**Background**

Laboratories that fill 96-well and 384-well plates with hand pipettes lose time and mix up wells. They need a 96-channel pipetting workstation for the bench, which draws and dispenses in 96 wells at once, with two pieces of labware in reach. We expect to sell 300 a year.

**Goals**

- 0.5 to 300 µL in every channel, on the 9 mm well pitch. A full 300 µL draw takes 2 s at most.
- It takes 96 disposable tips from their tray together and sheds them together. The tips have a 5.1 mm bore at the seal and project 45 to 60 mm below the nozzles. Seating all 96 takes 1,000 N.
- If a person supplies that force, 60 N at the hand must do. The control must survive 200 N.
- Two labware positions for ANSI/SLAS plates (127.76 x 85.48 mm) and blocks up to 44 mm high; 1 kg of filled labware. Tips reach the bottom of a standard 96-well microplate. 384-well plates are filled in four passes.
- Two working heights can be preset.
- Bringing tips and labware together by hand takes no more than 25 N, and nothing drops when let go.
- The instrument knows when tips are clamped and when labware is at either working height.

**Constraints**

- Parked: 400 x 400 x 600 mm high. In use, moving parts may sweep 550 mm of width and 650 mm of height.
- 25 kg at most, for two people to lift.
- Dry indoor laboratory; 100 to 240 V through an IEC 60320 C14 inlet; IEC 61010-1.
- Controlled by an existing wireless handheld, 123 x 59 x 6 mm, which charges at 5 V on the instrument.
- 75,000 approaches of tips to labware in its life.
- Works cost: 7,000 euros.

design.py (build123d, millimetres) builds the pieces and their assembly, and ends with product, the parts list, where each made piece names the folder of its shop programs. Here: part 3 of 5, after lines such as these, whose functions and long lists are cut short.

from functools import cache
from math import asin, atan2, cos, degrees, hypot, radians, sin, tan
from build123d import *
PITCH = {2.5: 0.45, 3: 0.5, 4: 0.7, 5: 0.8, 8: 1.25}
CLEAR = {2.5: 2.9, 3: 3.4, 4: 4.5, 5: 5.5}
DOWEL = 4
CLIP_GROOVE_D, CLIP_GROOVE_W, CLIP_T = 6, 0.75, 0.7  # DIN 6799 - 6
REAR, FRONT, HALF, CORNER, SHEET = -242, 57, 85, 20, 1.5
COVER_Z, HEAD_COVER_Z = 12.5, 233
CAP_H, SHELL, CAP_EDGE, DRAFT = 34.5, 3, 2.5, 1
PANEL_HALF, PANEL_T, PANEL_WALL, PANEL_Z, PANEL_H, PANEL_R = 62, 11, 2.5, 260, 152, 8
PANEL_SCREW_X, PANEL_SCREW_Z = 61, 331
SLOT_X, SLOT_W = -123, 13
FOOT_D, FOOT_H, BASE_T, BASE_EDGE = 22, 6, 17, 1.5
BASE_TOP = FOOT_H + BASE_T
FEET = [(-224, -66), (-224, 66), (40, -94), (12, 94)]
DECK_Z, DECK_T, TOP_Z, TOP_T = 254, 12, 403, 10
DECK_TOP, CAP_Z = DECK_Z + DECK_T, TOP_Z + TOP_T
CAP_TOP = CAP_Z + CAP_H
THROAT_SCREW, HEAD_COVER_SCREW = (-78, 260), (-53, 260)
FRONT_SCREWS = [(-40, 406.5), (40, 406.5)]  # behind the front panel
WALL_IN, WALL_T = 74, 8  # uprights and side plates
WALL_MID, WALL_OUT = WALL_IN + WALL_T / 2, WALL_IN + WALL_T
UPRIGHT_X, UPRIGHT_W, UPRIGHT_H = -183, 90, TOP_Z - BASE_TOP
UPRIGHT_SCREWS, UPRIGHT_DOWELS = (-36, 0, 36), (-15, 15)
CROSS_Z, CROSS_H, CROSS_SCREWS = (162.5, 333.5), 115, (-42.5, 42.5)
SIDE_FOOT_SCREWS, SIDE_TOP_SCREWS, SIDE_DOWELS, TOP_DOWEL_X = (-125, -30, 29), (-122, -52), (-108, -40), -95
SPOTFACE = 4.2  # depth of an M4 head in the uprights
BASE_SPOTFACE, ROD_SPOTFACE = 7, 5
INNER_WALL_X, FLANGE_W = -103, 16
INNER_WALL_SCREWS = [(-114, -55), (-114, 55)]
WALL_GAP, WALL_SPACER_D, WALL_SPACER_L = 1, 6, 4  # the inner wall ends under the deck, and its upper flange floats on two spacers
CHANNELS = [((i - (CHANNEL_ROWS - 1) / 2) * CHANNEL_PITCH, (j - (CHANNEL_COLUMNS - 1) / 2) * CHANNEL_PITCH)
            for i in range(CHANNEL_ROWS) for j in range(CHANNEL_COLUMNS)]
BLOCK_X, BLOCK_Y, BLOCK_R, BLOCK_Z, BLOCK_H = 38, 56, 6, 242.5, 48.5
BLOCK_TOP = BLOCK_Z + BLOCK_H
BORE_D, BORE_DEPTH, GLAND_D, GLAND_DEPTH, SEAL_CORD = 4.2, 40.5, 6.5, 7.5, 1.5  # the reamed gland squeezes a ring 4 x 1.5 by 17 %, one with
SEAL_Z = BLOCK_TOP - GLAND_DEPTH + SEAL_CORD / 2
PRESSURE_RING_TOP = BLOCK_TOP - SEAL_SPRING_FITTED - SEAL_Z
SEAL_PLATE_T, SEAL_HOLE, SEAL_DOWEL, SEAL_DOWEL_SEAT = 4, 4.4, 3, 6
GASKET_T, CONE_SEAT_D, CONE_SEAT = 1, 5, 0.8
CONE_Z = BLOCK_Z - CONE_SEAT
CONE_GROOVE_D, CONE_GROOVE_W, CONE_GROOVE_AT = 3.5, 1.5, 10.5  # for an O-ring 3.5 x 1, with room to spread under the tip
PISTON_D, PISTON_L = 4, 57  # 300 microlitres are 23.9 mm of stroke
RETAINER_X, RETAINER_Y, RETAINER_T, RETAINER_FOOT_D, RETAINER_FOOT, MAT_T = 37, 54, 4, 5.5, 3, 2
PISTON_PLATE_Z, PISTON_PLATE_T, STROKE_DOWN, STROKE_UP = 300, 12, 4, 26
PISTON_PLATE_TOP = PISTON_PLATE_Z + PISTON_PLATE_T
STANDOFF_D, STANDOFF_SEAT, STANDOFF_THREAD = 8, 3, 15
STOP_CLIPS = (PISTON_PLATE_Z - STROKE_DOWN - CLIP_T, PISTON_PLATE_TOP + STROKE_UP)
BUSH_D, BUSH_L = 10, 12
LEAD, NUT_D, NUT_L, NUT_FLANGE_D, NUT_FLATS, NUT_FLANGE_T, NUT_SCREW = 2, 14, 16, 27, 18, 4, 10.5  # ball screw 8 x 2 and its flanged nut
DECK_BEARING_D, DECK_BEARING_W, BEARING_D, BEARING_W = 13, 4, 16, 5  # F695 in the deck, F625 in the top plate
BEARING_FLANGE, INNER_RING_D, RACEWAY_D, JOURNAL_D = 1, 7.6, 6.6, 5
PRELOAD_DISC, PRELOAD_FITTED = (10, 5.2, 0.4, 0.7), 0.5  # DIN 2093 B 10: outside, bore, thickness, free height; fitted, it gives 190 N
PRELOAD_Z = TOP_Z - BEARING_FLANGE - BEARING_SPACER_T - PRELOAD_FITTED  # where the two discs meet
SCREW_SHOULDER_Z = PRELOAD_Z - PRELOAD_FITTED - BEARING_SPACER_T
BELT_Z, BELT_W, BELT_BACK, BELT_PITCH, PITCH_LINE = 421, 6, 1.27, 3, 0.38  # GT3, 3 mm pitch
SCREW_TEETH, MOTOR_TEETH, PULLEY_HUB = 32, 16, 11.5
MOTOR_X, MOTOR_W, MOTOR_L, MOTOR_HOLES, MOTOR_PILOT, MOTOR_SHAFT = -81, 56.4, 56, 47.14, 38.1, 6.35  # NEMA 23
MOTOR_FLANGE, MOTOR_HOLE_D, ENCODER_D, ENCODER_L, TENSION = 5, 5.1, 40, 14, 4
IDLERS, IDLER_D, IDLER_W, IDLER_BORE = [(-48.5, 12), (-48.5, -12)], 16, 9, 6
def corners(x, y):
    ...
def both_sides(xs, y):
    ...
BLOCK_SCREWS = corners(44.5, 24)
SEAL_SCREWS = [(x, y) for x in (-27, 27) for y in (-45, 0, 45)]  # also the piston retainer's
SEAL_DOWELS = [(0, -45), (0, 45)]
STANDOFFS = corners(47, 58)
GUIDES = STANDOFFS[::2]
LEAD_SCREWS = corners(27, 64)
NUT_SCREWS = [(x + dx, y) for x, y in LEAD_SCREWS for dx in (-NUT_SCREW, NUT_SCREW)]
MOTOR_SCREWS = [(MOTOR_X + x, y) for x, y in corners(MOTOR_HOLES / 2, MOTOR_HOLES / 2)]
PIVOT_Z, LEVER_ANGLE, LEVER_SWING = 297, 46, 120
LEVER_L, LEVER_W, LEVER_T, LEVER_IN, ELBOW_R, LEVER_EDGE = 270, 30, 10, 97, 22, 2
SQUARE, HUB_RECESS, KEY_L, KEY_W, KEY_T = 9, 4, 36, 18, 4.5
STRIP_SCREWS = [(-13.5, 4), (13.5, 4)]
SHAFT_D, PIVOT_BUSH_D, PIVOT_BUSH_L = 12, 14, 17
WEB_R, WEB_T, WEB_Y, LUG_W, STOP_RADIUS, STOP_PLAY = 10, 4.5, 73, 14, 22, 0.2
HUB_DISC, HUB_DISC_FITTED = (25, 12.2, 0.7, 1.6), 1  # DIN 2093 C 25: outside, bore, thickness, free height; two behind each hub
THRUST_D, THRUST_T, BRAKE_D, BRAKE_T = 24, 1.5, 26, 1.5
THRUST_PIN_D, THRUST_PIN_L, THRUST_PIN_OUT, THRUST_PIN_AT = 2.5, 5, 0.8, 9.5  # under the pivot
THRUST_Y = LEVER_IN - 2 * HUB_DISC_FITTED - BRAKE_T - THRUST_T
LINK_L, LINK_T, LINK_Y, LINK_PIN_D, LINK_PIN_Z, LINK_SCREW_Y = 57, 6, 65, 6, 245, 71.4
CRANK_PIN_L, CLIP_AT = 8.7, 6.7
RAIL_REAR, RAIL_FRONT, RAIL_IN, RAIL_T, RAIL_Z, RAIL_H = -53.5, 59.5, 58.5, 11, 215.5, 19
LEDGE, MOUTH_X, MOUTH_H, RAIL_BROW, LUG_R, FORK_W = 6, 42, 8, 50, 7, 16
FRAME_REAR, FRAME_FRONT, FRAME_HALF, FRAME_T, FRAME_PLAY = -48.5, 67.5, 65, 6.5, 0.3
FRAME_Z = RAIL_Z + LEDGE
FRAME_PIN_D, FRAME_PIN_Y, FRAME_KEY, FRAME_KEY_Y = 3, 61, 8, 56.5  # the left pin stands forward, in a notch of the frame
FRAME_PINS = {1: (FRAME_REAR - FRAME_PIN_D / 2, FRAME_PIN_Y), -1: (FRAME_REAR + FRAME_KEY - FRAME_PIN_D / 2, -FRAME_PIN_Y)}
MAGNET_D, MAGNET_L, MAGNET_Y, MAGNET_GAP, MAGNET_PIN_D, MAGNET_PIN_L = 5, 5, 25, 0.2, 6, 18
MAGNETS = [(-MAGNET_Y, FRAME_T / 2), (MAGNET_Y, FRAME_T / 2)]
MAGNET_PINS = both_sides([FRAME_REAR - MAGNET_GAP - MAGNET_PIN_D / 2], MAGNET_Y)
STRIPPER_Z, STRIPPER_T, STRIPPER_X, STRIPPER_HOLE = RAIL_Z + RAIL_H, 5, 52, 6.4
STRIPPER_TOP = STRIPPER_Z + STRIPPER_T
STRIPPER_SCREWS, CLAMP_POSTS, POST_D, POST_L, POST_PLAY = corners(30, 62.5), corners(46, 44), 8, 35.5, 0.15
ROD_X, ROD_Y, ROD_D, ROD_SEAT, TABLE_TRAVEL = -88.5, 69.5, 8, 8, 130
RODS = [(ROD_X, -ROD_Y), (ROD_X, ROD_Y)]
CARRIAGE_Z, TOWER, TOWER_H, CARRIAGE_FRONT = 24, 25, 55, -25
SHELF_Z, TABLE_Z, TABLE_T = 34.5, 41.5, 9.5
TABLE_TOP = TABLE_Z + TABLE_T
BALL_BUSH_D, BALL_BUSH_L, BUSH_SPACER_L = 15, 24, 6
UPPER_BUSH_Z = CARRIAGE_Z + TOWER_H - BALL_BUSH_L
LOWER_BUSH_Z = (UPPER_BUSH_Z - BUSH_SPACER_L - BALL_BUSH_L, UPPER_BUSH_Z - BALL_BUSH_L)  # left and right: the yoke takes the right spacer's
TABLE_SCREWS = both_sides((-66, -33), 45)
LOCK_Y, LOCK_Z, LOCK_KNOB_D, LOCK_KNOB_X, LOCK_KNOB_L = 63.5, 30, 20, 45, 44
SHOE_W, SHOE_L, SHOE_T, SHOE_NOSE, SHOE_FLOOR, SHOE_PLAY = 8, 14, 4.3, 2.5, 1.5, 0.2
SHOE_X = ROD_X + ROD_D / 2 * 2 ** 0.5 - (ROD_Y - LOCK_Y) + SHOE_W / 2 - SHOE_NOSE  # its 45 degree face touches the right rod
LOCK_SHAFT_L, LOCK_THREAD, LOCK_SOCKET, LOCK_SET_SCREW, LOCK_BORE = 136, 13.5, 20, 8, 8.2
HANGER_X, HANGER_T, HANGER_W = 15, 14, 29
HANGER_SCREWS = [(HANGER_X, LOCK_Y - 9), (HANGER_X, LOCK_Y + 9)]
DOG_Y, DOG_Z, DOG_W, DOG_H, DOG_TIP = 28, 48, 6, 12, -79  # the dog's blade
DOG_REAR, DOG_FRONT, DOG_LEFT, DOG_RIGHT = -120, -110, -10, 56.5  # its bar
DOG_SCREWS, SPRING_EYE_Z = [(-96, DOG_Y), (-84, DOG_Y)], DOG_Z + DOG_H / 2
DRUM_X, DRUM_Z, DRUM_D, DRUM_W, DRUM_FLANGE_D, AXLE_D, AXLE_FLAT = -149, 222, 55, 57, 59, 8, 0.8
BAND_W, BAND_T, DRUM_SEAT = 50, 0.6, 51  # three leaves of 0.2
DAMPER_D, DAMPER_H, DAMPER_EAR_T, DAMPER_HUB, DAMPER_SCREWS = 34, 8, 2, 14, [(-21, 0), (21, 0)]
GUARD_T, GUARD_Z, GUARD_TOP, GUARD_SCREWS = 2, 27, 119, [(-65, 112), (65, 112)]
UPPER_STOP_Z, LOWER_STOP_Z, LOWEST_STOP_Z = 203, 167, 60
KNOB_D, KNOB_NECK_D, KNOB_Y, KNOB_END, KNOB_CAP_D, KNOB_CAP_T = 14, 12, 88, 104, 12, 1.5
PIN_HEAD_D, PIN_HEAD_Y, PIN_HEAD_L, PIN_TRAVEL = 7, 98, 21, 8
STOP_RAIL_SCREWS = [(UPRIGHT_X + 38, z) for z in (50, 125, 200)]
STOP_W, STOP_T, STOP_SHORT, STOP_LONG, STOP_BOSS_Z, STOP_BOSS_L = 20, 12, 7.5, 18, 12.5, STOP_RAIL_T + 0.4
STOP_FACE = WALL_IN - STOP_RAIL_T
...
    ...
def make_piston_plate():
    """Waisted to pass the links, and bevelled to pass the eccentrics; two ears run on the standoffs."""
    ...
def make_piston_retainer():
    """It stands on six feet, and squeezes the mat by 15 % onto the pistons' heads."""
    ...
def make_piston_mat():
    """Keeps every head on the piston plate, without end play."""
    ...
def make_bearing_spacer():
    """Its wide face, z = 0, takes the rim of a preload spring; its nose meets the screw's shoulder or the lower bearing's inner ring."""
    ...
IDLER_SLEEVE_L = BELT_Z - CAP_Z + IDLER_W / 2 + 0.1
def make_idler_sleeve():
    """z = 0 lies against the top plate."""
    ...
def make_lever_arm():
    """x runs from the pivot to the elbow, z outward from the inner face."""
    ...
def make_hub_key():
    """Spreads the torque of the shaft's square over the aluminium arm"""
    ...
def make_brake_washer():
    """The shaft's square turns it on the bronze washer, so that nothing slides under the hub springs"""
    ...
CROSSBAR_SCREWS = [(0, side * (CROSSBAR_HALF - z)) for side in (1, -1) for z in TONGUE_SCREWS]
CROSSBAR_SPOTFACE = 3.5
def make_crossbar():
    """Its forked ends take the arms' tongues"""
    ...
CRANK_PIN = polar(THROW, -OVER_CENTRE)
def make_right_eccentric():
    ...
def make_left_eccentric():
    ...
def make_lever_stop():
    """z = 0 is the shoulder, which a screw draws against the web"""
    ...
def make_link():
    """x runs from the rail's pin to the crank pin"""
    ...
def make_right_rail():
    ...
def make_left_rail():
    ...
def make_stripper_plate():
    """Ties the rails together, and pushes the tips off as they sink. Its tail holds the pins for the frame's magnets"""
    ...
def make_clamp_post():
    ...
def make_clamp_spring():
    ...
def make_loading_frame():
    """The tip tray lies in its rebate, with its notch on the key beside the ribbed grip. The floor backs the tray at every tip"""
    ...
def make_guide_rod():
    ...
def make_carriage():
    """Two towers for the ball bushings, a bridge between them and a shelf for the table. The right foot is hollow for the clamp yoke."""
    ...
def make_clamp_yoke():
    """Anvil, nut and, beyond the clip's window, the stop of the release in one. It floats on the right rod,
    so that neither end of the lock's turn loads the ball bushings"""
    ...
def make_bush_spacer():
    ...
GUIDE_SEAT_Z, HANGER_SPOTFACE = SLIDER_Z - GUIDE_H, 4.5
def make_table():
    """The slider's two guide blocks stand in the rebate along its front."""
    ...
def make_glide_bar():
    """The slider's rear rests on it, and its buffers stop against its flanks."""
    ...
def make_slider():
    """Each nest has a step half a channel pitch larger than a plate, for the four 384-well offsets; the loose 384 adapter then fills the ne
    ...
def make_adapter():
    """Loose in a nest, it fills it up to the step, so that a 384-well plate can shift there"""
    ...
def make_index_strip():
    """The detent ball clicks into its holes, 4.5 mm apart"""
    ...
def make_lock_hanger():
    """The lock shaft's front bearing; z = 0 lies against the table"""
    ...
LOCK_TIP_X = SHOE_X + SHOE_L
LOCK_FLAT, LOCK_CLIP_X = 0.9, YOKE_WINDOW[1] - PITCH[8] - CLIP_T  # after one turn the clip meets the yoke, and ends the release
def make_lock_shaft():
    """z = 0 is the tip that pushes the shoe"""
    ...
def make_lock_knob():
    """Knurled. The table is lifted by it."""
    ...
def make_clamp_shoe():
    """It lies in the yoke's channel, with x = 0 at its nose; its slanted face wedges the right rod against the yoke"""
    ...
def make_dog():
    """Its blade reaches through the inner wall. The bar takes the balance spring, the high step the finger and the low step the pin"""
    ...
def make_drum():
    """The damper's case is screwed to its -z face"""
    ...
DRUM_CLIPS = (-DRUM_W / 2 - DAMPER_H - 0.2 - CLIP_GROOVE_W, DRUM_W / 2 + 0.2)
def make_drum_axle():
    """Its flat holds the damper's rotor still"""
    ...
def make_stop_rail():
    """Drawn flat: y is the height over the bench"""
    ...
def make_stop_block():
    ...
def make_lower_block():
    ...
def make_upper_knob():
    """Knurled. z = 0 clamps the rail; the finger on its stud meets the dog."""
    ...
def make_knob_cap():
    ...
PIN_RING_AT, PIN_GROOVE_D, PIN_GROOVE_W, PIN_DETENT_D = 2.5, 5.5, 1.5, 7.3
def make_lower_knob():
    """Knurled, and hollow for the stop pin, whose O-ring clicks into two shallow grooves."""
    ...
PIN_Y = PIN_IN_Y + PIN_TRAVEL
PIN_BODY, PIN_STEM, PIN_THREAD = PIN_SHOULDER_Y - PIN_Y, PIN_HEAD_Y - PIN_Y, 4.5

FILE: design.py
def make_stop_pin():
    """Pushed in, it stands in the dog's way"""
    with BuildPart() as pin:
        Round((PIN_D - 0.6, 0), (PIN_D, 0.3), (PIN_D, PIN_BODY), (STEM_D, PIN_BODY), (STEM_D, PIN_STEM + PIN_THREAD - 0.3), (STEM_D - 0.6, PIN_STEM + PIN_THREAD))
    return pin.part


def make_pin_head():
    """It slides in the knob, which keeps knocks off the pin's stem."""
    with BuildPart() as head:
        Round((PIN_HEAD_D, 0), (PIN_HEAD_D, PIN_HEAD_L - 0.6), (PIN_HEAD_D - 1.2, PIN_HEAD_L))
        Tube(PIN_HEAD_D, PIN_GROOVE_D, PIN_RING_AT - PIN_GROOVE_W / 2, PIN_RING_AT + PIN_GROOVE_W / 2, mode=Mode.SUBTRACT)
        with Locations(*on(DOWN, 0, [(0, 0)])):
            Tapped(3, PIN_THREAD + 1.5, through=True)
        with Locations((0, 0, PIN_HEAD_L)):
            Drilled(4, PIN_HEAD_L - PIN_THREAD - 1.5)
    return head.part


# Circuit boards

def bare_board(length, width, holes):
    with BuildPart() as board:
        with BuildSketch():
            Rectangle(length, width)
            with Locations(*holes):
                Circle(1.6, mode=Mode.SUBTRACT)
        extrude(amount=BOARD_T)
    return board.part


def make_main_board():
    return bare_board(BOARD_L, BOARD_W, BOARD_HOLES)


def make_lamp_board():
    return bare_board(LAMP_L, LAMP_W, LAMP_HOLES)


# Standard parts

def hex_socket(flats, top, depth):
    with BuildSketch(Plane.XY.offset(top)) as key:
        RegularPolygon(flats / 2, 6, major_radius=False)
    return key.sketch, -depth


def shank(size, length):
    return [(size - 1.2 * PITCH[size], -length), (size, 0.6 * PITCH[size] - length)]


@cache
def socket_screw(size, length):
    """ISO 4762"""
    head, key = {2.5: (4.5, 2), 3: (5.5, 2.5), 4: (7, 3), 5: (8.5, 4)}[size]
    with BuildPart() as screw:
        Round(*shank(size, length), (size, 0), (head, 0), (head, 0.9 * size), (0.9 * head, size))
        extrude(*hex_socket(key, size, 0.55 * size), mode=Mode.SUBTRACT)
    return screw.part


@cache
def button_screw(length):
    """ISO 7380 M3"""
    with BuildPart() as screw:
        Round(*shank(3, length), (3, 0), (5.7, 0), (5.7, 0.25), (4.6, 1.1), (2.8, 1.65))
        extrude(*hex_socket(2, 1.65, 1), mode=Mode.SUBTRACT)
    return screw.part


@cache
def sunk_screw(size, length):
    """ISO 10642"""
    head, key = 2.24 * size, {3: 2, 4: 2.5}[size]
    with BuildPart() as screw:
        Round(*shank(size, length), (size, (size - head) / 2), (head, 0))
        extrude(*hex_socket(key, 0, 0.65 * key), mode=Mode.SUBTRACT)
    return screw.part


@cache
def pan_screw(size, length):
    """ISO 7045, or a tapping screw of 2.9"""
    head, height = {2.9: (5.5, 2.4), 3: (5.6, 2.4), 4: (8, 3.1)}[size]
    with BuildPart() as screw:
        Round(*(shank(size, length) if size in PITCH else [(0.6, -length), (size, 2.3 - length)]), (size, 0), (head, 0), (head, height))
        fillet(screw.edges().group_by(Axis.Z)[-1], 0.7 * height)
        with BuildSketch(Plane.XY.offset(height)):
            Rectangle(size, size / 4)
            Rectangle(size / 4, size)
        extrude(amount=-0.55 * height, mode=Mode.SUBTRACT)
    return screw.part


@cache
def set_screw(size, length):
    """ISO 4026"""
    with BuildPart() as screw:
        Round(*shank(size, length), (size, 0))
        extrude(*hex_socket(size / 2, 0, 0.45 * size), mode=Mode.SUBTRACT)
    return screw.part


@cache
def nut(size, flats, height, collar=0):
    """ISO 4032, or with a collar ISO 7040"""
    with BuildPart() as part:
        with BuildSketch():
            RegularPolygon(flats / 2, 6, major_radius=False)
        extrude(amount=height)
        Round((flats, 0), (1.2 * flats, 0.5), (1.2 * flats, height - 0.5), (flats, height), mode=Mode.INTERSECT)
        if collar:
            Round((flats - 0.5, height), (flats - 1.6, height + collar))
        with Locations((0, 0, height + collar)):
            Drilled(size, height + collar)
    return part.part


@cache
def dowel(d, length):
    """ISO 2338"""
    with BuildPart() as pin:
        Round((0.8 * d, 0), (d, 0.1 * d), (d, length - 0.1 * d), (0.8 * d, length))
    return pin.part


@cache
def make_link_pin():
    """ISO 8735; the thread in its outer end takes a puller."""
    with BuildPart() as pin:
        add(dowel(LINK_PIN_D, FORK_W))
        with Locations((0, 0, FORK_W)):
            Tapped(4, 6)
    return pin.part


@cache
def disc_spring(d, bore, thickness, free):
    """DIN 2093, at its free height; z = 0 is the bore's edge, where it meets its fellow, and its rim lies toward +z."""
    with BuildPart() as spring:
        Round((bore, 0), (bore, thickness), (d, free), (d, free - thickness), ring=True)
    return spring.part


@cache
def make_thrust_washer():
    """Its pin hole lies toward +x."""
    with BuildPart() as washer:
        Tube(THRUST_D, SHAFT_D + 0.1, 0, THRUST_T)
        with Locations((THRUST_PIN_AT, 0, THRUST_T)):
            Drilled(THRUST_PIN_D + 0.25, THRUST_T)
    return washer.part


@cache
def make_magnet():
    with BuildPart() as magnet:
        Round((MAGNET_D - 0.4, 0), (MAGNET_D, 0.2), (MAGNET_D, MAGNET_L - 0.2), (MAGNET_D - 0.4, MAGNET_L))
    return magnet.part


@cache
def sleeve(outer, bore, length):
    with BuildPart() as part:
        Tube(outer, bore, 0, length)
    return part.part


@cache
def o_ring(bore, cord):
    with BuildPart() as ring:
        Torus((bore + cord) / 2, cord / 2)
    return ring.part


@cache
def make_e_clip():
    """DIN 6799 - 6"""
    with BuildPart() as clip:
        with BuildSketch():
            Circle(6)
            Circle(CLIP_GROOVE_D / 2, mode=Mode.SUBTRACT)
            Span(0, 6, -2.6, 2.6, mode=Mode.SUBTRACT)
        extrude(amount=CLIP_T)
    return clip.part


@cache
def make_clinch_nut():
    with BuildPart() as part:
        Round((4.2, -0.9), (4.2, 0), (6.3, 0), (6.3, 1.5), (3, 1.5), (3, -0.9), ring=True)
    return part.part


@cache
def make_earth_stud():
    with BuildPart() as stud:
        Round((4, 0), (4, 7.5), (3.1, 8))
    return stud.part


@cache
def hexagon_spacer(length):
    """Hexagon spacer M3, male and female"""
    with BuildPart() as spacer:
        with BuildSketch():
            RegularPolygon(2.75, 6, major_radius=False)
        extrude(amount=length)
        Round(*shank(3, 6), (3, 0))
        with Locations((0, 0, length)):
            Drilled(3, 6)
    return spacer.part


@cache
def make_rocker():
    with BuildPart() as switch:
        with BuildSketch():
            Rectangle(21, 15)
        extrude(amount=2)
        with BuildSketch():
            Rectangle(19, 12.7)
        extrude(amount=-11)
        with BuildSketch(side_plane(5)):
            Outline((-8.3, 2), (8.3, 2), (8.3, 5), (0, 3), (-8.3, 3))
        extrude(amount=10)
        with BuildSketch(Plane.XY.offset(-11)):
            with GridLocations(7, 0, 2, 1):
                Rectangle(0.8, 4.8)
        extrude(amount=-6.1)
    return switch.part


# Bought units

@cache
def studded_pad(d, height, size, stud):
    """A rubber foot or buffer under z = 0, with its stud above."""
    with BuildPart() as pad:
        Round((d - height / 3, -height), (d, -height * 5 / 6), (d, 0), (size, 0), (size, stud - 0.4), (size - 0.8, stud))
    return pad.part


@cache
def make_pivot_bush():
    with BuildPart() as bush:
        Round((18, 0), (18, 1), (PIVOT_BUSH_D, 1), (PIVOT_BUSH_D, PIVOT_BUSH_L - 0.5), (PIVOT_BUSH_D - 0.5, PIVOT_BUSH_L),
              (SHAFT_D, PIVOT_BUSH_L), (SHAFT_D, 0.5), (SHAFT_D + 1, 0), ring=True)
    return bush.part


@cache
def make_ball_bushing():
    with BuildPart() as bushing:
        Tube(BALL_BUSH_D, ROD_D + 0.02, 0, BALL_BUSH_L)
        for z in (3.25, BALL_BUSH_L - 4.35):
            Tube(BALL_BUSH_D, BALL_BUSH_D - 0.7, z, z + 1.1, mode=Mode.SUBTRACT)
    return bushing.part


@cache
def outer_ring(d, width):
    """Of a flanged ball bearing; z = 0 is the flange's seat. Shields and balls are drawn as part of it"""
    inner, race, shield = BEARING_FLANGE - width, 0.8 * d, INNER_RING_D + 0.1
    with BuildPart() as ring:
        Round((d - 0.4, inner), (d, inner + 0.2), (d, 0), (d + 2, 0), (d + 2, BEARING_FLANGE), (race, BEARING_FLANGE),
              (race, BEARING_FLANGE - 0.3), (shield, BEARING_FLANGE - 0.3), (shield, inner + 0.3), (race, inner + 0.3), (race, inner), ring=True)
        Tube(race, RACEWAY_D + 0.1, inner + width / 2 - 0.55, inner + width / 2 + 0.55)
    return ring.part


@cache
def inner_ring(width):
    middle = BEARING_FLANGE - width / 2
    with BuildPart() as ring:
        Tube(INNER_RING_D, JOURNAL_D, BEARING_FLANGE - width, BEARING_FLANGE)
        Tube(INNER_RING_D, RACEWAY_D, middle - 0.6, middle + 0.6, mode=Mode.SUBTRACT)
    return ring.part


SCREW_Z, SCREW_L, PULLEY_TOP = DECK_TOP - 4, 178, BELT_Z + PULLEY_HUB
SET_SCREW_AT, SHAFT_FLAT, MOTOR_SHAFT_L = 3.5, 0.5, 21

@cache
def make_lead_screw():
    """Ball screw 8 x 2, with turned ends and a flat for the pulley's set screw. Its groove is left off"""
    shoulder = SCREW_SHOULDER_Z - SCREW_Z
    with BuildPart() as screw:
        Round((4.4, 0), (JOURNAL_D, 0.3), (JOURNAL_D, 6), (7, 6), (8, 6.5), (8, shoulder - 0.5), (7, shoulder), (JOURNAL_D, shoulder),
              (JOURNAL_D, SCREW_L - 0.5), (4, SCREW_L))
        with BuildSketch(Plane.YZ.offset(JOURNAL_D / 2 - SHAFT_FLAT)):
            with Locations((0, PULLEY_TOP - SET_SCREW_AT - SCREW_Z)):
                Rectangle(JOURNAL_D, 4)
        extrude(amount=SHAFT_FLAT, mode=Mode.SUBTRACT)
    return screw.part


@cache
def make_lead_nut():
    """A ball nut, preloaded by oversize balls; z = 0 is the flange's seat. The balls are left off"""
    foot = NUT_FLANGE_T - NUT_L
    with BuildPart() as part:
        with BuildSketch():
            Circle(NUT_FLANGE_D / 2)
            Rectangle(NUT_FLANGE_D, NUT_FLATS, mode=Mode.INTERSECT)
        extrude(amount=NUT_FLANGE_T)
        Round((NUT_D - 0.6, foot), (NUT_D, foot + 0.3), (NUT_D, 0))
        with Locations((0, 0, NUT_FLANGE_T)):
            Drilled(8.06, NUT_L)
        with Locations(*on(UP, NUT_FLANGE_T, [(-NUT_SCREW, 0), (NUT_SCREW, 0)])):
            Drilled(CLEAR[3], NUT_FLANGE_T)
    return part.part


def tip_radius(teeth):
    return round(teeth * BELT_PITCH / radians(360) - PITCH_LINE, 2)


@cache
def pulley(teeth, bore):
    """GT3; z = 0 is the hub's end, and the boss at the other end meets a bearing's inner ring."""
    r, low, high = tip_radius(teeth), PULLEY_HUB - BELT_W / 2 - 0.5, PULLEY_HUB + BELT_W / 2 + 0.5
    with BuildPart() as part:
        with BuildSketch(Plane.XY.offset(low)):
            Circle(r)
            with PolarLocations(r - 0.2, teeth, 180 / teeth):
                Circle(0.9, mode=Mode.SUBTRACT)
        extrude(amount=high - low)
        Round((16, 0), (16, low - 1), (2 * r + 3.5, low - 1), (2 * r + 3.5, low))
        Round((2 * r + 3.5, high), (2 * r + 3.5, high + 1), (INNER_RING_D, high + 1), (INNER_RING_D, PULLEY_TOP - CAP_Z - BEARING_FLANGE))
        with Locations((0, 0, 2 * PULLEY_HUB)):
            Drilled(bore, 2 * PULLEY_HUB)
        with Locations(*on(FORE, 8, [(0, SET_SCREW_AT)])):
            Drilled(3, 8)
    return part.part


@cache
def make_idler():
    half = IDLER_W / 2
    with BuildPart() as idler:
        Round((18, -half), (18, 1 - half), (IDLER_D, 1 - half), (IDLER_D, half - 1), (18, half - 1), (18, half), (IDLER_BORE, half), (IDLER_BORE, -half), ring=True)
    return idler.part


def belt_path(out):
    """The belt's inner face, or a line this far outside it, anticlockwise round its wheels."""
    screw, motor, idler = tip_radius(SCREW_TEETH) + out, tip_radius(MOTOR_TEETH) + out, out - IDLER_D / 2 - BELT_BACK
    wheels = [(LEAD_SCREWS[0], screw), (LEAD_SCREWS[3], screw), (IDLERS[0], idler), ((MOTOR_X, 0), motor), (IDLERS[1], idler),
              (LEAD_SCREWS[2], screw), (LEAD_SCREWS[1], screw)]
    spans = []
    for (a, ra), (b, rb) in zip(wheels, wheels[1:] + wheels[:1]):
        heading = degrees(atan2(b[1] - a[1], b[0] - a[0]) - asin((rb - ra) / hypot(b[0] - a[0], b[1] - a[1])))
        spans.append((Vector(a) + Vector(polar(ra, heading - 90)), Vector(b) + Vector(polar(rb, heading - 90))))
    edges = []
    for (start, end), (following, _) in zip(spans, spans[1:] + spans[:1]):
        edges += [Edge.make_line(start, end), Edge.make_tangent_arc(end, end - start, following)]
    return Wire(edges)


def make_belt():
    """Its teeth are left off"""
    with BuildPart() as belt:
        extrude(Face(belt_path(BELT_BACK), [belt_path(0)]), BELT_W / 2, both=True)
    return belt.part


def make_motor():
    """z = 0 is the flange, and the shaft points to -z. The body is relieved behind the flange's holes, and ends in the encoder."""
    holes = moved(MOTOR_SCREWS, -MOTOR_X)
    with BuildPart() as motor:
        with BuildSketch() as section:
            Rectangle(MOTOR_W, MOTOR_W)
            chamfer(section.vertices(), 3)
        extrude(amount=MOTOR_L)
        with BuildSketch(Plane.XY.offset(MOTOR_FLANGE)):
            with Locations(*corners(MOTOR_HOLES / 2 + 6, MOTOR_HOLES / 2 + 6)):
                RectangleRounded(24, 24, 6)
        extrude(amount=MOTOR_L, mode=Mode.SUBTRACT)
        Round((ENCODER_D, MOTOR_L), (ENCODER_D, MOTOR_L + ENCODER_L - 1), (ENCODER_D - 2, MOTOR_L + ENCODER_L))
        Round((MOTOR_PILOT, -1.6), (MOTOR_PILOT, 0))
        Round((MOTOR_SHAFT + 0.04, -1.6), (MOTOR_SHAFT + 0.04, 8), (36.4, 8), (36.4, MOTOR_L - 10), (MOTOR_SHAFT + 0.04, MOTOR_L - 10),
              (MOTOR_SHAFT + 0.04, MOTOR_L - 3), mode=Mode.SUBTRACT)
        with Locations(*on(UP, MOTOR_FLANGE, holes)):
            Drilled(MOTOR_HOLE_D, MOTOR_FLANGE)
    return motor.part


def make_motor_rotor():
    tip = -MOTOR_SHAFT_L
    with BuildPart() as rotor:
        Round((MOTOR_SHAFT - 0.6, tip), (MOTOR_SHAFT, tip + 0.3), (MOTOR_SHAFT, 8.1), (36, 8.1), (36, MOTOR_L - 10.1), (MOTOR_SHAFT, MOTOR_L - 10.1), (MOTOR_SHAFT, MOTOR_L - 4))
        with BuildSketch(Plane.YZ.offset(MOTOR_SHAFT / 2 - SHAFT_FLAT)):
            Span(-3, 3, tip, tip + 15)
        extrude(amount=SHAFT_FLAT, mode=Mode.SUBTRACT)
    return rotor.part


@cache
def snap_clip(bore):
    """It lies on z = 0, with the tab toward +y; the cable runs along x and snaps in from above."""
    r = bore / 2 + CLIP_WALL
    with BuildPart() as clip:
        with BuildSketch(Plane.YZ):
            Span(0, bore / 2 + CLIP_TAB + 4, 0, 2 * CLIP_WALL)
            with Locations((0, r)):
                Circle(r)
                Circle(bore / 2, mode=Mode.SUBTRACT)
            Span(-0.35 * bore, 0.35 * bore, r, 2 * r, mode=Mode.SUBTRACT)
        extrude(amount=4, both=True)
        with Locations((0, bore / 2 + CLIP_TAB, 2 * CLIP_WALL)):
            Drilled(CLEAR[3], 2 * CLIP_WALL)
    return clip.part


def make_grommet():
    """The sheet lies between z = 0 and SHEET."""
    rim, lip, bore = GROMMET_HOLE + 3, 1.5, GROMMET_HOLE - 3.5
    with BuildPart() as grommet:
        Round((bore, -lip), (rim - 1, -lip), (rim, 0), (GROMMET_HOLE, 0), (GROMMET_HOLE, SHEET), (rim, SHEET), (rim - 1, SHEET + lip), (bore, SHEET + lip), ring=True)
    return grommet.part


GUIDE_RAIL_H, GUIDE_SPOTFACE = 6.5, 3.5


def make_guide_rail():
    """It hangs under the slider; z = 0 is its seat."""
    with BuildPart() as guide:
        with BuildSketch(side_plane(GUIDE_L / 2)):
            Span(-4.5, 4.5, -GUIDE_RAIL_H, 0)
            with Locations((-4.5, -4.3), (4.5, -4.3)):
                Rectangle(1.6, 1.6, mode=Mode.SUBTRACT)
        extrude(amount=GUIDE_L)
        with Locations(*on(DOWN, -GUIDE_RAIL_H, [(0, y) for y in range(-120, 121, 20)])):
            Drilled(3.5, GUIDE_RAIL_H, head=(6, GUIDE_SPOTFACE))
    return guide.part


@cache
def make_guide_block():
    """z = 0 stands on the table."""
    groove = GUIDE_H - 4.3
    with BuildPart() as block:
        with BuildSketch(side_plane(14.5)):
            Span(-10, 10, 0, 8)
            Span(-4.53, 4.53, GUIDE_H - GUIDE_RAIL_H - 0.03, 8, mode=Mode.SUBTRACT)
            with Locations((-4.5, groove), (4.5, groove)):
                Rectangle(1.5, 1.54)
        extrude(amount=29)
        with Locations(*on(DOWN, 0, corners(7.5, 5))):
            Drilled(3, 3.2)
    return block.part


INDEX_Z = SLIDER_Z - INDEX_T
BALL_Z = INDEX_Z - ((DETENT_BALL / 2) ** 2 - (INDEX_HOLE / 2) ** 2) ** 0.5


def make_plunger_body():
    """z = 0 is the middle of its ball."""
    with BuildPart() as body:
        Round((7, -11), (8, -10.5), (8, 0.3), (6, 1.3), (4.4, 1.3), (DETENT_BALL + 0.06, 0.5), (DETENT_BALL + 0.06, -3.6), (0, -3.6), (0, -11), ring=True)
        extrude(*hex_socket(4, -8, 3), mode=Mode.SUBTRACT)
    return body.part


def make_plunger_ball():
    with BuildPart() as ball:
        Sphere(DETENT_BALL / 2)
    return ball.part


COIL_D = 2 * (DOG_REAR - DRUM_X - BAND_T)
COIL_GRIP = 0.08  # the coil is wound 7 smaller than its drum, and grips it
BAND_END = SPRING_EYE_Z - 8


def make_spring_band():
    """The drawn-out end of the constant-force spring; z = 0 is its eye."""
    with BuildPart() as band:
        with BuildSketch(Plane.YZ):
            Span(-BAND_W / 2, BAND_W / 2, BAND_END - SPRING_EYE_Z, DRUM_Z - SPRING_EYE_Z)
            Circle(CLEAR[4] / 2, mode=Mode.SUBTRACT)
        extrude(amount=-BAND_T)
    return band.part


def make_damper_case():
    """z = 0 lies on the drum."""
    with BuildPart() as case:
        with BuildSketch():
            SlotCenterToCenter(2 * DAMPER_SCREWS[1][0], 9)
            with Locations(*DAMPER_SCREWS):
                Circle(1.6, mode=Mode.SUBTRACT)
        extrude(amount=DAMPER_EAR_T)
        Round((DAMPER_D, 0), (DAMPER_D, DAMPER_H - 1.5), (DAMPER_D - 2, DAMPER_H - 0.5))
        with Locations((0, 0, DAMPER_H)):
            Drilled(DAMPER_HUB + 0.1, DAMPER_H)
    return case.part


def make_damper_rotor():
    with BuildPart() as rotor:
        with BuildSketch(Plane.XY.offset(0.1)):
            Circle(DAMPER_HUB / 2)
            Circle(AXLE_D / 2 + 0.02, mode=Mode.SUBTRACT)
            Span(AXLE_D / 2 - AXLE_FLAT + 0.02, AXLE_D / 2 + 1, -3, 3)
        extrude(amount=DAMPER_H - 0.1)
    return rotor.part


def make_lever_sensor():
    """z = 0 is its active face."""
    with BuildPart() as sensor:
        Round((LEVER_SENSOR_D - 0.4, 0), (LEVER_SENSOR_D, 0.2), (LEVER_SENSOR_D, LEVER_SENSOR_L))
    return sensor.part


@cache
def make_sensor():
    """It lies on z = 0 and looks along +y."""
    with BuildPart() as sensor:
        with BuildSketch():
            RectangleRounded(SENSOR_L, SENSOR_W, 1)
        extrude(amount=SENSOR_T)
        with Locations(*on(UP, SENSOR_T, [(x, 0) for x in SENSOR_HOLES])):
            Drilled(3.2, SENSOR_T, head=(5.8, 3))
        with Locations(*on(RIGHT, SENSOR_W / 2, [(x, SENSOR_T / 2) for x in SENSOR_EYES])):
            Drilled(3, 0.5)
    return sensor.part


SUPPLY = (97, 129, 30)
SUPPLY_TERMINALS = {name: (k - 3) * 9.5 for k, name in enumerate(("L", "N", "PE", "0V", "0V'", "24V", "24V'"))}
TERMINAL_Y, TERMINAL_H = 7 - SUPPLY[1] / 2, 16


def make_supply():
    """It lies on z = 0, with its terminals at -y."""
    wide, long, high = SUPPLY
    with BuildPart() as supply:
        with BuildSketch():
            Rectangle(wide, long)
        extrude(amount=high)
        with BuildSketch(Plane.XY.offset(TERMINAL_H)):
            Span(-wide / 2, wide / 2, -long / 2, TERMINAL_Y + 7)
        extrude(amount=high, mode=Mode.SUBTRACT)
        with BuildSketch(Plane.XY.offset(TERMINAL_H)):
            with Locations((0, TERMINAL_Y)), GridLocations(9.5, 0, 8, 1):
                Rectangle(1.2, 14)
        extrude(amount=5)
        with BuildSketch(Plane.XY.offset(high)):
            with Locations((0, 6)), GridLocations(10, 32, 8, 3):
                Rectangle(4, 26)
        extrude(amount=-1, mode=Mode.SUBTRACT)
        with Locations(*on(DOWN, 0, moved(SUPPLY_SCREWS, dv=CROSS_Z[0] - SUPPLY_Z))):
            Drilled(3, 4)
    return supply.part


INLET_FLANGE, INLET_DEPTH = 2.5, 28
INLET_TABS = {"L": (-7, 0), "N": (7, 0), "PE": (0, 8)}


def make_inlet():
    """The panel's outer face is z = 0; the fuse drawer lies under the pins."""
    with BuildPart() as inlet:
        with BuildSketch():
            RectangleRounded(2 * INLET_SCREWS + 8, INLET_HOLE[1] + 3, 4)
        extrude(amount=INLET_FLANGE)
        with BuildSketch():
            RectangleRounded(INLET_HOLE[0] - 0.4, INLET_HOLE[1] - 0.4, 1)
        extrude(amount=-20)
        with BuildSketch(Plane.XY.offset(INLET_FLANGE)):
            Outline((-12, -3, 1.5), (12, -3, 1.5), (12, 8), (7, 13.3), (-7, 13.3), (-12, 8))
            with Locations((-7, 3), (7, 3), (0, 7)):
                Rectangle(2, 4, mode=Mode.SUBTRACT)
        extrude(amount=-17, mode=Mode.SUBTRACT)
        with BuildSketch(Plane.XY.offset(INLET_FLANGE)):
            Span(-12, 12, -14, -5, 1)
        extrude(amount=0.8)
        with BuildSketch(Plane.XY.offset(-20)):
            with Locations(*INLET_TABS.values()):
                Rectangle(0.8, 4.8)
        extrude(amount=20 - INLET_DEPTH)
        with Locations(*on(UP, INLET_FLANGE, [(-INLET_SCREWS, 0), (INLET_SCREWS, 0)])):
            Drilled(CLEAR[3], INLET_FLANGE)
    return inlet.part


def make_radio():
    with BuildPart() as radio:
        with BuildSketch():
            RectangleRounded(30, 40, 2)
            with Locations(*moved(RADIO_SCREWS, -RADIO_X)):
                Circle(1.6, mode=Mode.SUBTRACT)
        extrude(amount=BOARD_T)
        with BuildSketch(Plane.XY.offset(BOARD_T)):
            Span(-7, 9, -8, 8)
            Span(-15, -10, -6, 6)
        extrude(amount=3)
    return radio.part


def make_dock_plug():
    """x runs up the dock's slope."""
    with BuildPart() as plug:
        with BuildSketch(Plane.XY.offset(DOCK_H + 0.5 - PLUG[2])):
            Span(DOCK_SILL - PLUG[0], DOCK_SILL, -PLUG[1] / 2, PLUG[1] / 2)
        extrude(amount=PLUG[2])
        with BuildSketch(Plane.YZ.offset(DOCK_SILL)):
            with Locations((0, DOCK_FLOOR + 5)):
                SlotOverall(6.7, 1.5)
        extrude(amount=6.7)
    return plug.part


if __name__ == "__main__":
    SIDES = (1, -1)
    lever_way = (-cos(radians(LEVER_ANGLE)), 0, sin(radians(LEVER_ANGLE)))
    arms = [place((0, s * LEVER_IN, PIVOT_Z), (0, s, 0), lever_way) for s in SIDES]
    crossbar = place((0, 0, PIVOT_Z), LEFT, lever_way) * Pos(LEVER_L - LEVER_T / 2, 0, 0) * Rot(180, 0, 0)
    shafts = [place((0, s * WEB_Y, PIVOT_Z), (0, s, 0), UP) for s in SIDES]
    crank = (CRANK_PIN[1], PIVOT_Z + CRANK_PIN[0])
    lever_stop = (STOP_FORWARD, PIVOT_Z + STOP_UP)
    link_way = tuple(Vector(crank[0], 0, crank[1] - LINK_PIN_Z).normalized())
    cross_plates = [place((UPRIGHT_X, 0, z), AFT, LEFT) for z in CROSS_Z]
    supply = place((UPRIGHT_X - WALL_T / 2, 0, SUPPLY_Z), AFT, LEFT)
    main_board = cross_plates[1] * Pos(0, 0, WALL_T / 2 + SPACER_L)
    lamp_board = place((FRONT - SHEET + LAMP_STANDOFF, 0, LAMP_Z), FORE, LEFT)
    inlet = place((MAINS_X, *INLET), AFT, LEFT)
    inlet_screws = [(INLET[0] + s * INLET_SCREWS, INLET[1]) for s in SIDES]
    dock = Pos(0, 0, CAP_TOP) * DOCK.location
    lock_shaft = place((LOCK_TIP_X, LOCK_Y, LOCK_Z), FORE, DOWN)
    lock_knob = place((LOCK_KNOB_X, LOCK_Y, LOCK_Z), FORE, DOWN)
    drum, damper = place((DRUM_X, 0, DRUM_Z), RIGHT), place((DRUM_X, -DRUM_W / 2, DRUM_Z), LEFT)
    stop_blocks = [Pos(SLOT_X, STOP_FACE, UPPER_STOP_Z), Pos(SLOT_X, STOP_FACE, LOWER_STOP_Z) * Rot(0, 180, 0)]
    sensors = [
        place((HOME_SENSOR[0], WALL_IN, HOME_SENSOR[1]), LEFT, DOWN),
        place((FRAME_SENSOR[0], BRACKET_IN, FRAME_SENSOR[1]), LEFT, DOWN),
        place((SLOT_X, STOP_FACE - STOP_T - STOP_SENSOR_OUT, UPPER_STOP_Z + STOP_SENSOR_Z), LEFT, AFT),
        place((SLOT_X - LOWER_SENSOR[0], STOP_FACE - STOP_T, LOWER_STOP_Z - LOWER_SENSOR[1]), LEFT, DOWN),
    ]
    deck_bearings, bearings = on(UP, DECK_TOP, LEAD_SCREWS), on(DOWN, TOP_Z, LEAD_SCREWS) + on(UP, CAP_Z, LEAD_SCREWS)
    stop_clips = [place((x, y, z), UP, (-x / abs(x), 0, 0)) for z in STOP_CLIPS for x, y in GUIDES]
    spindles = [place((x, y, SCREW_Z), UP, (0, y / abs(y), 0)) for x, y in LEAD_SCREWS]
    pulleys = [place((x, y, PULLEY_TOP), DOWN, (0, y / abs(y), 0)) for x, y in LEAD_SCREWS] + [place((MOTOR_X, 0, BELT_Z - PULLEY_HUB), UP, AFT)]
    motor = place((MOTOR_X, 0, TOP_Z), DOWN, AFT)
    cable_clips = [*on(UP, DECK_TOP, DECK_CLIPS), *on(DOWN, TOP_Z, [LAMP_CLIP]), *on(RIGHT, -WALL_IN, [LEVER_CLIP])]
    dock_clips = on(DOWN, CAP_TOP - SHELL - CLIP_BOSS_H, DOCK_CLIPS)
    loom_clips = [cross_plates[0] * place((*SUPPLY_CLIP, WALL_T / 2), UP, LEFT), *on(DOWN, TOP_Z, [MOTOR_CLIP, *FRONT_CLIPS])]
    studs = [*on(FORE, MAINS_X, [MAINS_STUD]), *on(FORE, REAR, [COVER_STUD]), *on(FORE, FRONT - SHEET, [HEAD_STUD]), *on(AFT, INNER_WALL_X, [WALL_STUD])]
    preloads = on(DOWN, PRELOAD_Z, LEAD_SCREWS) + on(UP, PRELOAD_Z, LEAD_SCREWS)
    hubs = [at * Pos(0, 0, -HUB_DISC_FITTED) for at in arms]
    wall_spacers = on(DOWN, DECK_Z, INNER_WALL_SCREWS)
    keepers = [at * place((0, STOP_BOSS_L, STOP_BOSS_Z), RIGHT) for at in stop_blocks]
    bushings = [Pos(*rod, z) for rod, z in zip(RODS, LOWER_BUSH_Z)] + on(UP, UPPER_BUSH_Z, RODS)
    upright_dowels = [UPRIGHT_X + x for x in UPRIGHT_DOWELS]
    upright, side_plate, cross_plate, guide_rod = make_upright(), make_side_plate(), make_cross_plate(), make_guide_rod()

    assembly = Compound(children=[
        Pos(0, 0, FOOT_H) * make_base(),  # Base-1
        *[at * studded_pad(FOOT_D, FOOT_H, 5, 8) for at in on(UP, FOOT_H, FEET)],  # Foot
        *[place((UPRIGHT_X, s * WALL_MID, BASE_TOP), UP, (s, 0, 0)) * upright for s in SIDES],  # Upright
        *[at * dowel(DOWEL, 16) for at in on(UP, BASE_TOP - 9, both_sides(upright_dowels, WALL_MID))],  # Base dowel
        *[at * socket_screw(4, 20) for at in on(DOWN, FOOT_H + BASE_SPOTFACE, both_sides([UPRIGHT_X + x for x in UPRIGHT_SCREWS], WALL_MID))],  # Base screw
        *[at * cross_plate for at in cross_plates],  # Cross plate
        *[at * socket_screw(4, 12) for at in on_flanks(WALL_OUT - SPOTFACE, moved(upright_cross_screws(), UPRIGHT_X))],  # Upright screw
        Pos(0, 0, DECK_Z) * make_deck(),  # Deck-1
        *[at * dowel(DOWEL, 16) for at in on_flanks(WALL_OUT - 16, [(x, DECK_Z + DECK_T / 2) for x in upright_dowels])],  # Deck dowel
        *[Pos(0, s * WALL_MID, DECK_TOP) * side_plate for s in SIDES],  # Side plate
        *[at * dowel(DOWEL, 16) for at in on(UP, DECK_TOP - 9, both_sides(SIDE_DOWELS, WALL_MID))],  # Side dowel
        *[at * socket_screw(4, 20) for at in on(DOWN, DECK_Z, both_sides(SIDE_FOOT_SCREWS, WALL_MID) + STANDOFFS)],  # Deck screw
        *[at * make_standoff() for at in on(UP, DECK_TOP - STANDOFF_SEAT, STANDOFFS)],  # Standoff
        Pos(0, 0, TOP_Z) * make_top_plate(),  # Top plate-1
        *[at * dowel(DOWEL, 16) for at in on(UP, TOP_Z - 7, TOP_DOWELS)],  # Top dowel
        *[at * socket_screw(4, 20) for at in on(UP, CAP_Z, TOP_SCREWS)],  # Top screw

        Pos(0, 0, BLOCK_Z) * make_cylinder_block(),  # Cylinder block-1
        *[at * socket_screw(4, 20) for at in on(UP, DECK_TOP, BLOCK_SCREWS)],  # Block screw
        Pos(0, 0, BLOCK_Z - GASKET_T) * make_cone_gasket(),  # Cone gasket-1
        *[at * make_cone() for at in on(UP, CONE_Z, CHANNELS)],  # Cone
        *[at * o_ring(CONE_GROOVE_D, 1) for at in on(UP, CONE_Z - CONE_GROOVE_AT, CHANNELS)],  # Cone ring
        *[at * o_ring(PISTON_D, SEAL_CORD) for at in on(UP, SEAL_Z, CHANNELS)],  # Piston seal
        *[at * make_pressure_ring() for at in on(UP, SEAL_Z, CHANNELS)],  # Pressure ring
        *[at * make_seal_spring() for at in on(UP, SEAL_Z + PRESSURE_RING_TOP, CHANNELS)],  # Seal spring
        *[at * dowel(SEAL_DOWEL, 10) for at in on(UP, BLOCK_TOP - SEAL_DOWEL_SEAT, SEAL_DOWELS)],  # Seal dowel
        Pos(0, 0, BLOCK_TOP) * make_seal_plate(),  # Seal plate-1
        *[at * sunk_screw(3, 10) for at in on(UP, BLOCK_TOP + SEAL_PLATE_T, SEAL_SCREWS)],  # Seal screw
        Pos(0, 0, PISTON_PLATE_Z) * make_piston_plate(),  # Piston plate-1
        *[at * make_piston() for at in on(UP, PISTON_PLATE_TOP - PISTON_L, CHANNELS)],  # Piston
        Pos(0, 0, PISTON_PLATE_TOP + RETAINER_FOOT - MAT_T) * make_piston_mat(),  # Piston mat-1
        Pos(0, 0, PISTON_PLATE_TOP) * make_piston_retainer(),  # Piston retainer-1
        *[at * socket_screw(3, 14) for at in on(UP, PISTON_PLATE_TOP + RETAINER_FOOT + RETAINER_T, SEAL_SCREWS)],  # Retainer screw
        *[at * sleeve(BUSH_D, STANDOFF_D, BUSH_L) for at in on(UP, PISTON_PLATE_Z, GUIDES)],  # Piston bush
        *[at * make_e_clip() for at in stop_clips],  # Stop clip
        *[at * make_lead_nut() for at in on(UP, PISTON_PLATE_TOP, LEAD_SCREWS)],  # Lead nut
        *[at * socket_screw(3, 10) for at in on(UP, PISTON_PLATE_TOP + NUT_FLANGE_T, NUT_SCREWS)],  # Nut screw
        *[at * make_lead_screw() for at in spindles],  # Lead screw
        *[at * outer_ring(DECK_BEARING_D, DECK_BEARING_W) for at in deck_bearings],  # Deck bearing outer
        *[at * inner_ring(DECK_BEARING_W) for at in deck_bearings],  # Deck bearing inner
        *[at * outer_ring(BEARING_D, BEARING_W) for at in bearings],  # Bearing outer
        *[at * inner_ring(BEARING_W) for at in bearings],  # Bearing inner
        *[at * disc_spring(*PRELOAD_DISC) for at in preloads],  # Preload spring
        *[at * Pos(0, 0, PRELOAD_FITTED) * make_bearing_spacer() for at in preloads],  # Bearing spacer
        *[at * nut(5, 8, 4.7, 1.5) for at in on(UP, PULLEY_TOP, LEAD_SCREWS)],  # Preload nut
        *[at * pulley(SCREW_TEETH, JOURNAL_D) for at in pulleys[:4]],  # Screw pulley
        pulleys[4] * pulley(MOTOR_TEETH, MOTOR_SHAFT),  # Motor pulley-1
        *[at * place((d / 2 - SHAFT_FLAT + 5, 0, SET_SCREW_AT), FORE) * set_screw(3, 5) for at, d in zip(pulleys, 4 * [JOURNAL_D] + [MOTOR_SHAFT])],  # Pulley screw
        motor * make_motor(),  # Motor-1
        motor * make_motor_rotor(),  # Motor rotor-1
        *[at * socket_screw(5, 16) for at in on(UP, CAP_Z - MOTOR_SPOTFACE, MOTOR_SCREWS)],  # Motor screw
        *[at * nut(5, 8, 4.7) for at in on(DOWN, TOP_Z - MOTOR_FLANGE, MOTOR_SCREWS)],  # Motor nut
        *[at * make_idler() for at in on(UP, BELT_Z, IDLERS)],  # Idler
        *[at * make_idler_sleeve() for at in on(UP, CAP_Z, IDLERS)],  # Idler sleeve
        *[at * socket_screw(4, 20) for at in on(UP, CAP_Z + IDLER_SLEEVE_L, IDLERS)],  # Idler screw
        Pos(0, 0, BELT_Z) * make_belt(),  # Belt-1

        *[at * make_lever_arm() for at in arms],  # Lever arm
        *[at * make_hub_key() for at in arms],  # Hub key
        *[at * Pos(0, 0, LEVER_T - HUB_RECESS) * socket_screw(4, 10) for at in arms],  # Hub screw
        crossbar * make_crossbar(),  # Crossbar-1
        *[crossbar * at * socket_screw(3, 16) for at in on(LEFT, CROSSBAR_SPOTFACE - LEVER_W / 2, CROSSBAR_SCREWS)],  # Crossbar screw
        shafts[0] * make_right_eccentric(),  # Right eccentric-1
        shafts[1] * make_left_eccentric(),  # Left eccentric-1
        *[at * make_pivot_bush() for at in on_flanks(WALL_IN - 1, [(0, PIVOT_Z)])],  # Pivot bush
        *[at * make_lever_stop() for at in on_flanks(WEB_Y, [lever_stop])],  # Lever stop
        *[at * Rot(180, 0, 0) * sunk_screw(4, 10) for at in on_flanks(WEB_Y - WEB_T, [lever_stop])],  # Lever stop screw
        *[at * dowel(THRUST_PIN_D, THRUST_PIN_L) for at in on_flanks(THRUST_Y + THRUST_PIN_OUT - THRUST_PIN_L, [(0, PIVOT_Z - THRUST_PIN_AT)])],  # Thrust pin
        *[place((0, s * THRUST_Y, PIVOT_Z), (0, s, 0), DOWN) * make_thrust_washer() for s in SIDES],  # Thrust washer
        *[at * Pos(0, 0, -HUB_DISC_FITTED - BRAKE_T) * make_brake_washer() for at in hubs],  # Brake washer
        *[at * Rot(turn, 0, 0) * disc_spring(*HUB_DISC) for turn in (180, 0) for at in hubs],  # Hub spring
        Pos(0, WALL_OUT, PIVOT_Z) * make_right_strip(),  # Right strip-1
        Pos(0, -WALL_OUT, PIVOT_Z) * make_left_strip(),  # Left strip-1
        *[at * socket_screw(3, 14) for at in on(LEFT, WALL_IN, moved(STRIP_SCREWS, dv=PIVOT_Z)) + on(RIGHT, -WALL_IN, moved(STRIP_SCREWS, dv=PIVOT_Z))],  # Strip screw
        *[place((0, s * LINK_Y, LINK_PIN_Z), (0, s, 0), link_way) * make_link() for s in SIDES],  # Link

        *[at * make_e_clip() for at in on_flanks(WEB_Y - WEB_T - CLIP_AT - CLIP_GROOVE_W, [crank])],  # Crank clip
        *[at * make_link_pin() for at in on_flanks(RAIL_IN, [(0, LINK_PIN_Z)])],  # Link pin
        *[at * set_screw(3, 4) for at in on(FORE, LINK_PIN_D / 2 + 4, [(s * LINK_SCREW_Y, LINK_PIN_Z) for s in SIDES])],  # Link screw
        Pos(0, RAIL_IN, RAIL_Z) * make_right_rail(),  # Right rail-1
        Pos(0, -RAIL_IN, RAIL_Z) * make_left_rail(),  # Left rail-1
        *[at * dowel(FRAME_PIN_D, 16) for at in on(UP, RAIL_Z + 1.5, FRAME_PINS.values())],  # Frame pin
        Pos(0, 0, STRIPPER_Z) * make_stripper_plate(),  # Stripper plate-1
        *[at * socket_screw(4, 10) for at in on(UP, STRIPPER_TOP, STRIPPER_SCREWS)],  # Stripper screw
        *[at * dowel(MAGNET_PIN_D, MAGNET_PIN_L) for at in on(DOWN, STRIPPER_TOP, MAGNET_PINS)],  # Magnet pin
        *[at * make_clamp_post() for at in on(UP, STRIPPER_TOP, CLAMP_POSTS)],  # Clamp post
        *[at * sunk_screw(3, 12) for at in on(DOWN, STRIPPER_Z, CLAMP_POSTS)],  # Post screw
        *[at * make_clamp_spring() for at in on(UP, STRIPPER_TOP, CLAMP_POSTS)],  # Clamp spring
        *[at * sleeve(BUSH_D, POST_D, BUSH_L) for at in on(UP, DECK_Z, CLAMP_POSTS)],  # Post bush
        Pos(0, 0, FRAME_Z) * make_loading_frame(),  # Loading frame-1
        *[at * make_magnet() for at in on(FORE, FRAME_REAR, moved(MAGNETS, dv=FRAME_Z))],  # Frame magnet

        *[at * guide_rod for at in on(UP, BASE_TOP - ROD_SEAT, RODS)],  # Guide rod
        *[at * socket_screw(4, 12) for at in on(DOWN, FOOT_H + ROD_SPOTFACE, RODS)],  # Rod screw
        *[at * set_screw(4, 8) for at in on_flanks(ROD_Y + ROD_D / 2 + 8, [(ROD_X, DECK_Z + DECK_T / 2)])],  # Rod set screw
        *[at * sleeve(16, ROD_D + 0.2, CARRIAGE_Z - BASE_TOP) for at in on(UP, BASE_TOP, RODS)],  # Table pad
        Pos(0, 0, CARRIAGE_Z) * make_carriage(),  # Carriage-1
        *[at * make_ball_bushing() for at in bushings],  # Ball bushing
        bushings[0] * Pos(0, 0, BALL_BUSH_L) * make_bush_spacer(),  # Bush spacer-1
        Pos(0, 0, TABLE_Z) * make_table(),  # Table-1
        *[at * socket_screw(4, 12) for at in on(DOWN, SHELF_Z, TABLE_SCREWS)],  # Table screw
        Pos(HANGER_X, LOCK_Y, TABLE_Z) * make_lock_hanger(),  # Lock hanger-1
        *[at * socket_screw(4, 12) for at in on(UP, TABLE_TOP - HANGER_SPOTFACE, HANGER_SCREWS)],  # Hanger screw
        Pos(0, 0, CARRIAGE_Z) * make_clamp_yoke(),  # Clamp yoke-1
        Pos(SHOE_X, LOCK_Y, CARRIAGE_Z + SHOE_FLOOR) * make_clamp_shoe(),  # Clamp shoe-1
        lock_shaft * make_lock_shaft(),  # Lock shaft-1
        place((LOCK_CLIP_X, LOCK_Y, LOCK_Z), FORE, UP) * make_e_clip(),  # Lock clip-1
        lock_knob * make_lock_knob(),  # Lock knob-1
        lock_knob * place((4 - LOCK_FLAT + 6, 0, LOCK_SET_SCREW), FORE) * set_screw(4, 6),  # Knob screw-1
        Pos(0, 0, DOG_Z) * make_dog(),  # Dog-1
        *[at * socket_screw(3, 20) for at in on(UP, DOG_Z + DOG_H, DOG_SCREWS)],  # Dog screw
        drum * make_drum_axle(),  # Drum axle-1
        drum * make_drum(),  # Drum-1
        damper * make_damper_case(),  # Damper case-1
        damper * make_damper_rotor(),  # Damper rotor-1
        *[damper * at * pan_screw(2.9, 13) for at in on(UP, DAMPER_EAR_T, DAMPER_SCREWS)],  # Damper screw
        *[place((DRUM_X, y, DRUM_Z), RIGHT) * make_e_clip() for y in DRUM_CLIPS],  # Drum clip
        drum * Pos(0, 0, -BAND_W / 2) * sleeve(COIL_D, DRUM_D - COIL_GRIP, BAND_W),  # Spring coil-1
        Pos(DOG_REAR, 0, SPRING_EYE_Z) * make_spring_band(),  # Spring band-1
        place((DOG_REAR - BAND_T, 0, SPRING_EYE_Z), AFT) * pan_screw(4, 8),  # Band screw-1

        place((SLOT_X, WALL_IN, 0), LEFT) * make_stop_rail(),  # Stop rail-1
        *[at * socket_screw(4, 10) for at in on(LEFT, STOP_FACE, STOP_RAIL_SCREWS)],  # Stop rail screw
        stop_blocks[0] * make_stop_block(),  # Stop block-1
        stop_blocks[1] * make_lower_block(),  # Lower block-1
        *[at * sleeve(12, 4.3, 1) for at in keepers],  # Keeper washer
        *[at * Pos(0, 0, 1) * pan_screw(4, 8) for at in keepers],  # Keeper screw
        place((SLOT_X, WALL_IN, UPPER_STOP_Z), RIGHT) * make_upper_knob(),  # Upper knob-1
        place((SLOT_X, KNOB_END - KNOB_CAP_T, UPPER_STOP_Z), RIGHT) * make_knob_cap(),  # Knob cap-1
        place((SLOT_X, WALL_IN, LOWER_STOP_Z), RIGHT) * make_lower_knob(),  # Lower knob-1
        place((SLOT_X, PIN_Y, LOWER_STOP_Z), RIGHT) * make_stop_pin(),  # Stop pin-1
        place((SLOT_X, PIN_HEAD_Y + PIN_RING_AT, LOWER_STOP_Z), RIGHT) * o_ring(PIN_GROOVE_D, 1),  # Pin ring-1
        place((SLOT_X, PIN_HEAD_Y, LOWER_STOP_Z), RIGHT) * make_pin_head(),  # Pin head-1

        Pos(0, SLIDER_AT, SLIDER_Z) * make_slider(),  # Slider-1
        *[Pos(0, SLIDER_AT + s * NEST_PITCH / 2, SLIDER_Z + SLIDER_T - NEST_DEPTH) * make_adapter() for s in SIDES],  # Adapter
        Pos(GUIDE_X, SLIDER_AT, SLIDER_Z) * make_guide_rail(),  # Guide rail-1
        *[at * socket_screw(3, 8) for at in on(DOWN, SLIDER_Z - GUIDE_RAIL_H + GUIDE_SPOTFACE, moved(GUIDE_SCREWS, dv=SLIDER_AT))],  # Guide rail screw
        *[Pos(GUIDE_X, y, GUIDE_SEAT_Z) * make_guide_block() for y in GUIDE_BLOCKS],  # Guide block
        *[at * sunk_screw(3, 6) for at in on(DOWN, TABLE_Z, GUIDE_BLOCK_SCREWS)],  # Guide block screw
        Pos(0, 0, TABLE_TOP) * make_glide_bar(),  # Glide bar-1
        *[at * sunk_screw(3, 10) for at in on(UP, SLIDER_Z - 0.3, GLIDE_SCREWS)],  # Glide screw
        *[at * studded_pad(BUFFER_D, BUFFER_H, 3, 5) for at in on(UP, SLIDER_Z, moved(BUFFERS, dv=SLIDER_AT))],  # Buffer
        Pos(0, SLIDER_AT, INDEX_Z) * make_index_strip(),  # Index strip-1
        *[at * button_screw(6) for at in on(DOWN, INDEX_Z, moved(INDEX_SCREWS, dv=SLIDER_AT))],  # Index screw
        Pos(0, 0, BALL_Z) * make_plunger_body(),  # Plunger body-1
        Pos(0, 0, BALL_Z) * make_plunger_ball(),  # Plunger ball-1

        Pos(0, 0, COVER_Z) * make_column_cover(),  # Column cover-1
        *[at * pan_screw(4, 10) for at in on_flanks(HALF, COLUMN_COVER_SCREWS + [HEAD_COVER_SCREW])],  # Cover screw
        Pos(0, 0, HEAD_COVER_Z) * make_head_cover(),  # Head cover-1
        *[at * pan_screw(3, 8) for at in on(FORE, FRONT, FRONT_SCREWS)],  # Front screw
        Pos(INNER_WALL_X, 0, BASE_TOP) * make_inner_wall(),  # Inner wall-1
        *[at * socket_screw(4, 8) for at in on(UP, BASE_TOP + SHEET, INNER_WALL_SCREWS)],  # Wall screw
        *[at * sleeve(WALL_SPACER_D, 4.3, WALL_SPACER_L) for at in wall_spacers],  # Wall spacer
        *[at * Pos(0, 0, WALL_SPACER_L) * socket_screw(4, 12) for at in wall_spacers],  # Wall top screw
        place((UPRIGHT_X - WALL_T / 2, 0, 0), AFT, LEFT) * make_guard(),  # Guard-1
        *[at * pan_screw(3, 8) for at in on(AFT, UPRIGHT_X - WALL_T / 2 - GUARD_T, GUARD_SCREWS)],  # Guard screw
        Pos(MAINS_X, 0, BASE_TOP) * make_mains_panel(),  # Mains panel-1
        *[at * socket_screw(4, 8) for at in on(UP, BASE_TOP + SHEET, MAINS_SCREWS)],  # Mains screw
        Pos(0, 0, CAP_Z) * make_cap(),  # Cap-1
        Pos(0, 0, CAP_TOP) * make_dock_hump(),  # Dock hump-1
        *[at * pan_screw(2.9, 13) for at in on(DOWN, CAP_TOP - SHELL, HUMP_SCREWS)],  # Hump screw
        dock * make_dock_frame(),  # Dock frame-1
        *[dock * at * pan_screw(2.9, 13) for at in on(DOWN, -SHELL, DOCK_SCREWS)],  # Dock screw
        dock * make_dock_plug(),  # Dock plug-1
        Pos(FRONT, 0, PANEL_Z) * make_front_panel(),  # Front panel-1
        Pos(FRONT, 0, PANEL_SCREW_Z) * make_panel_bar(),  # Panel bar-1
        *[at * pan_screw(3, 8) for at in on(AFT, FRONT - SHEET, BAR_SCREWS)],  # Bar screw
        *[at * socket_screw(2.5, 8) for at in on_flanks(PANEL_HALF - PANEL_RECESS, [(PANEL_SCREW_X, PANEL_SCREW_Z)])],  # Panel screw
        place((FRONT + PANEL_T - PANEL_WALL, 0, LAMP_Z), FORE) * make_lamp_lens(),  # Lamp lens-1

        supply * make_supply(),  # Supply-1
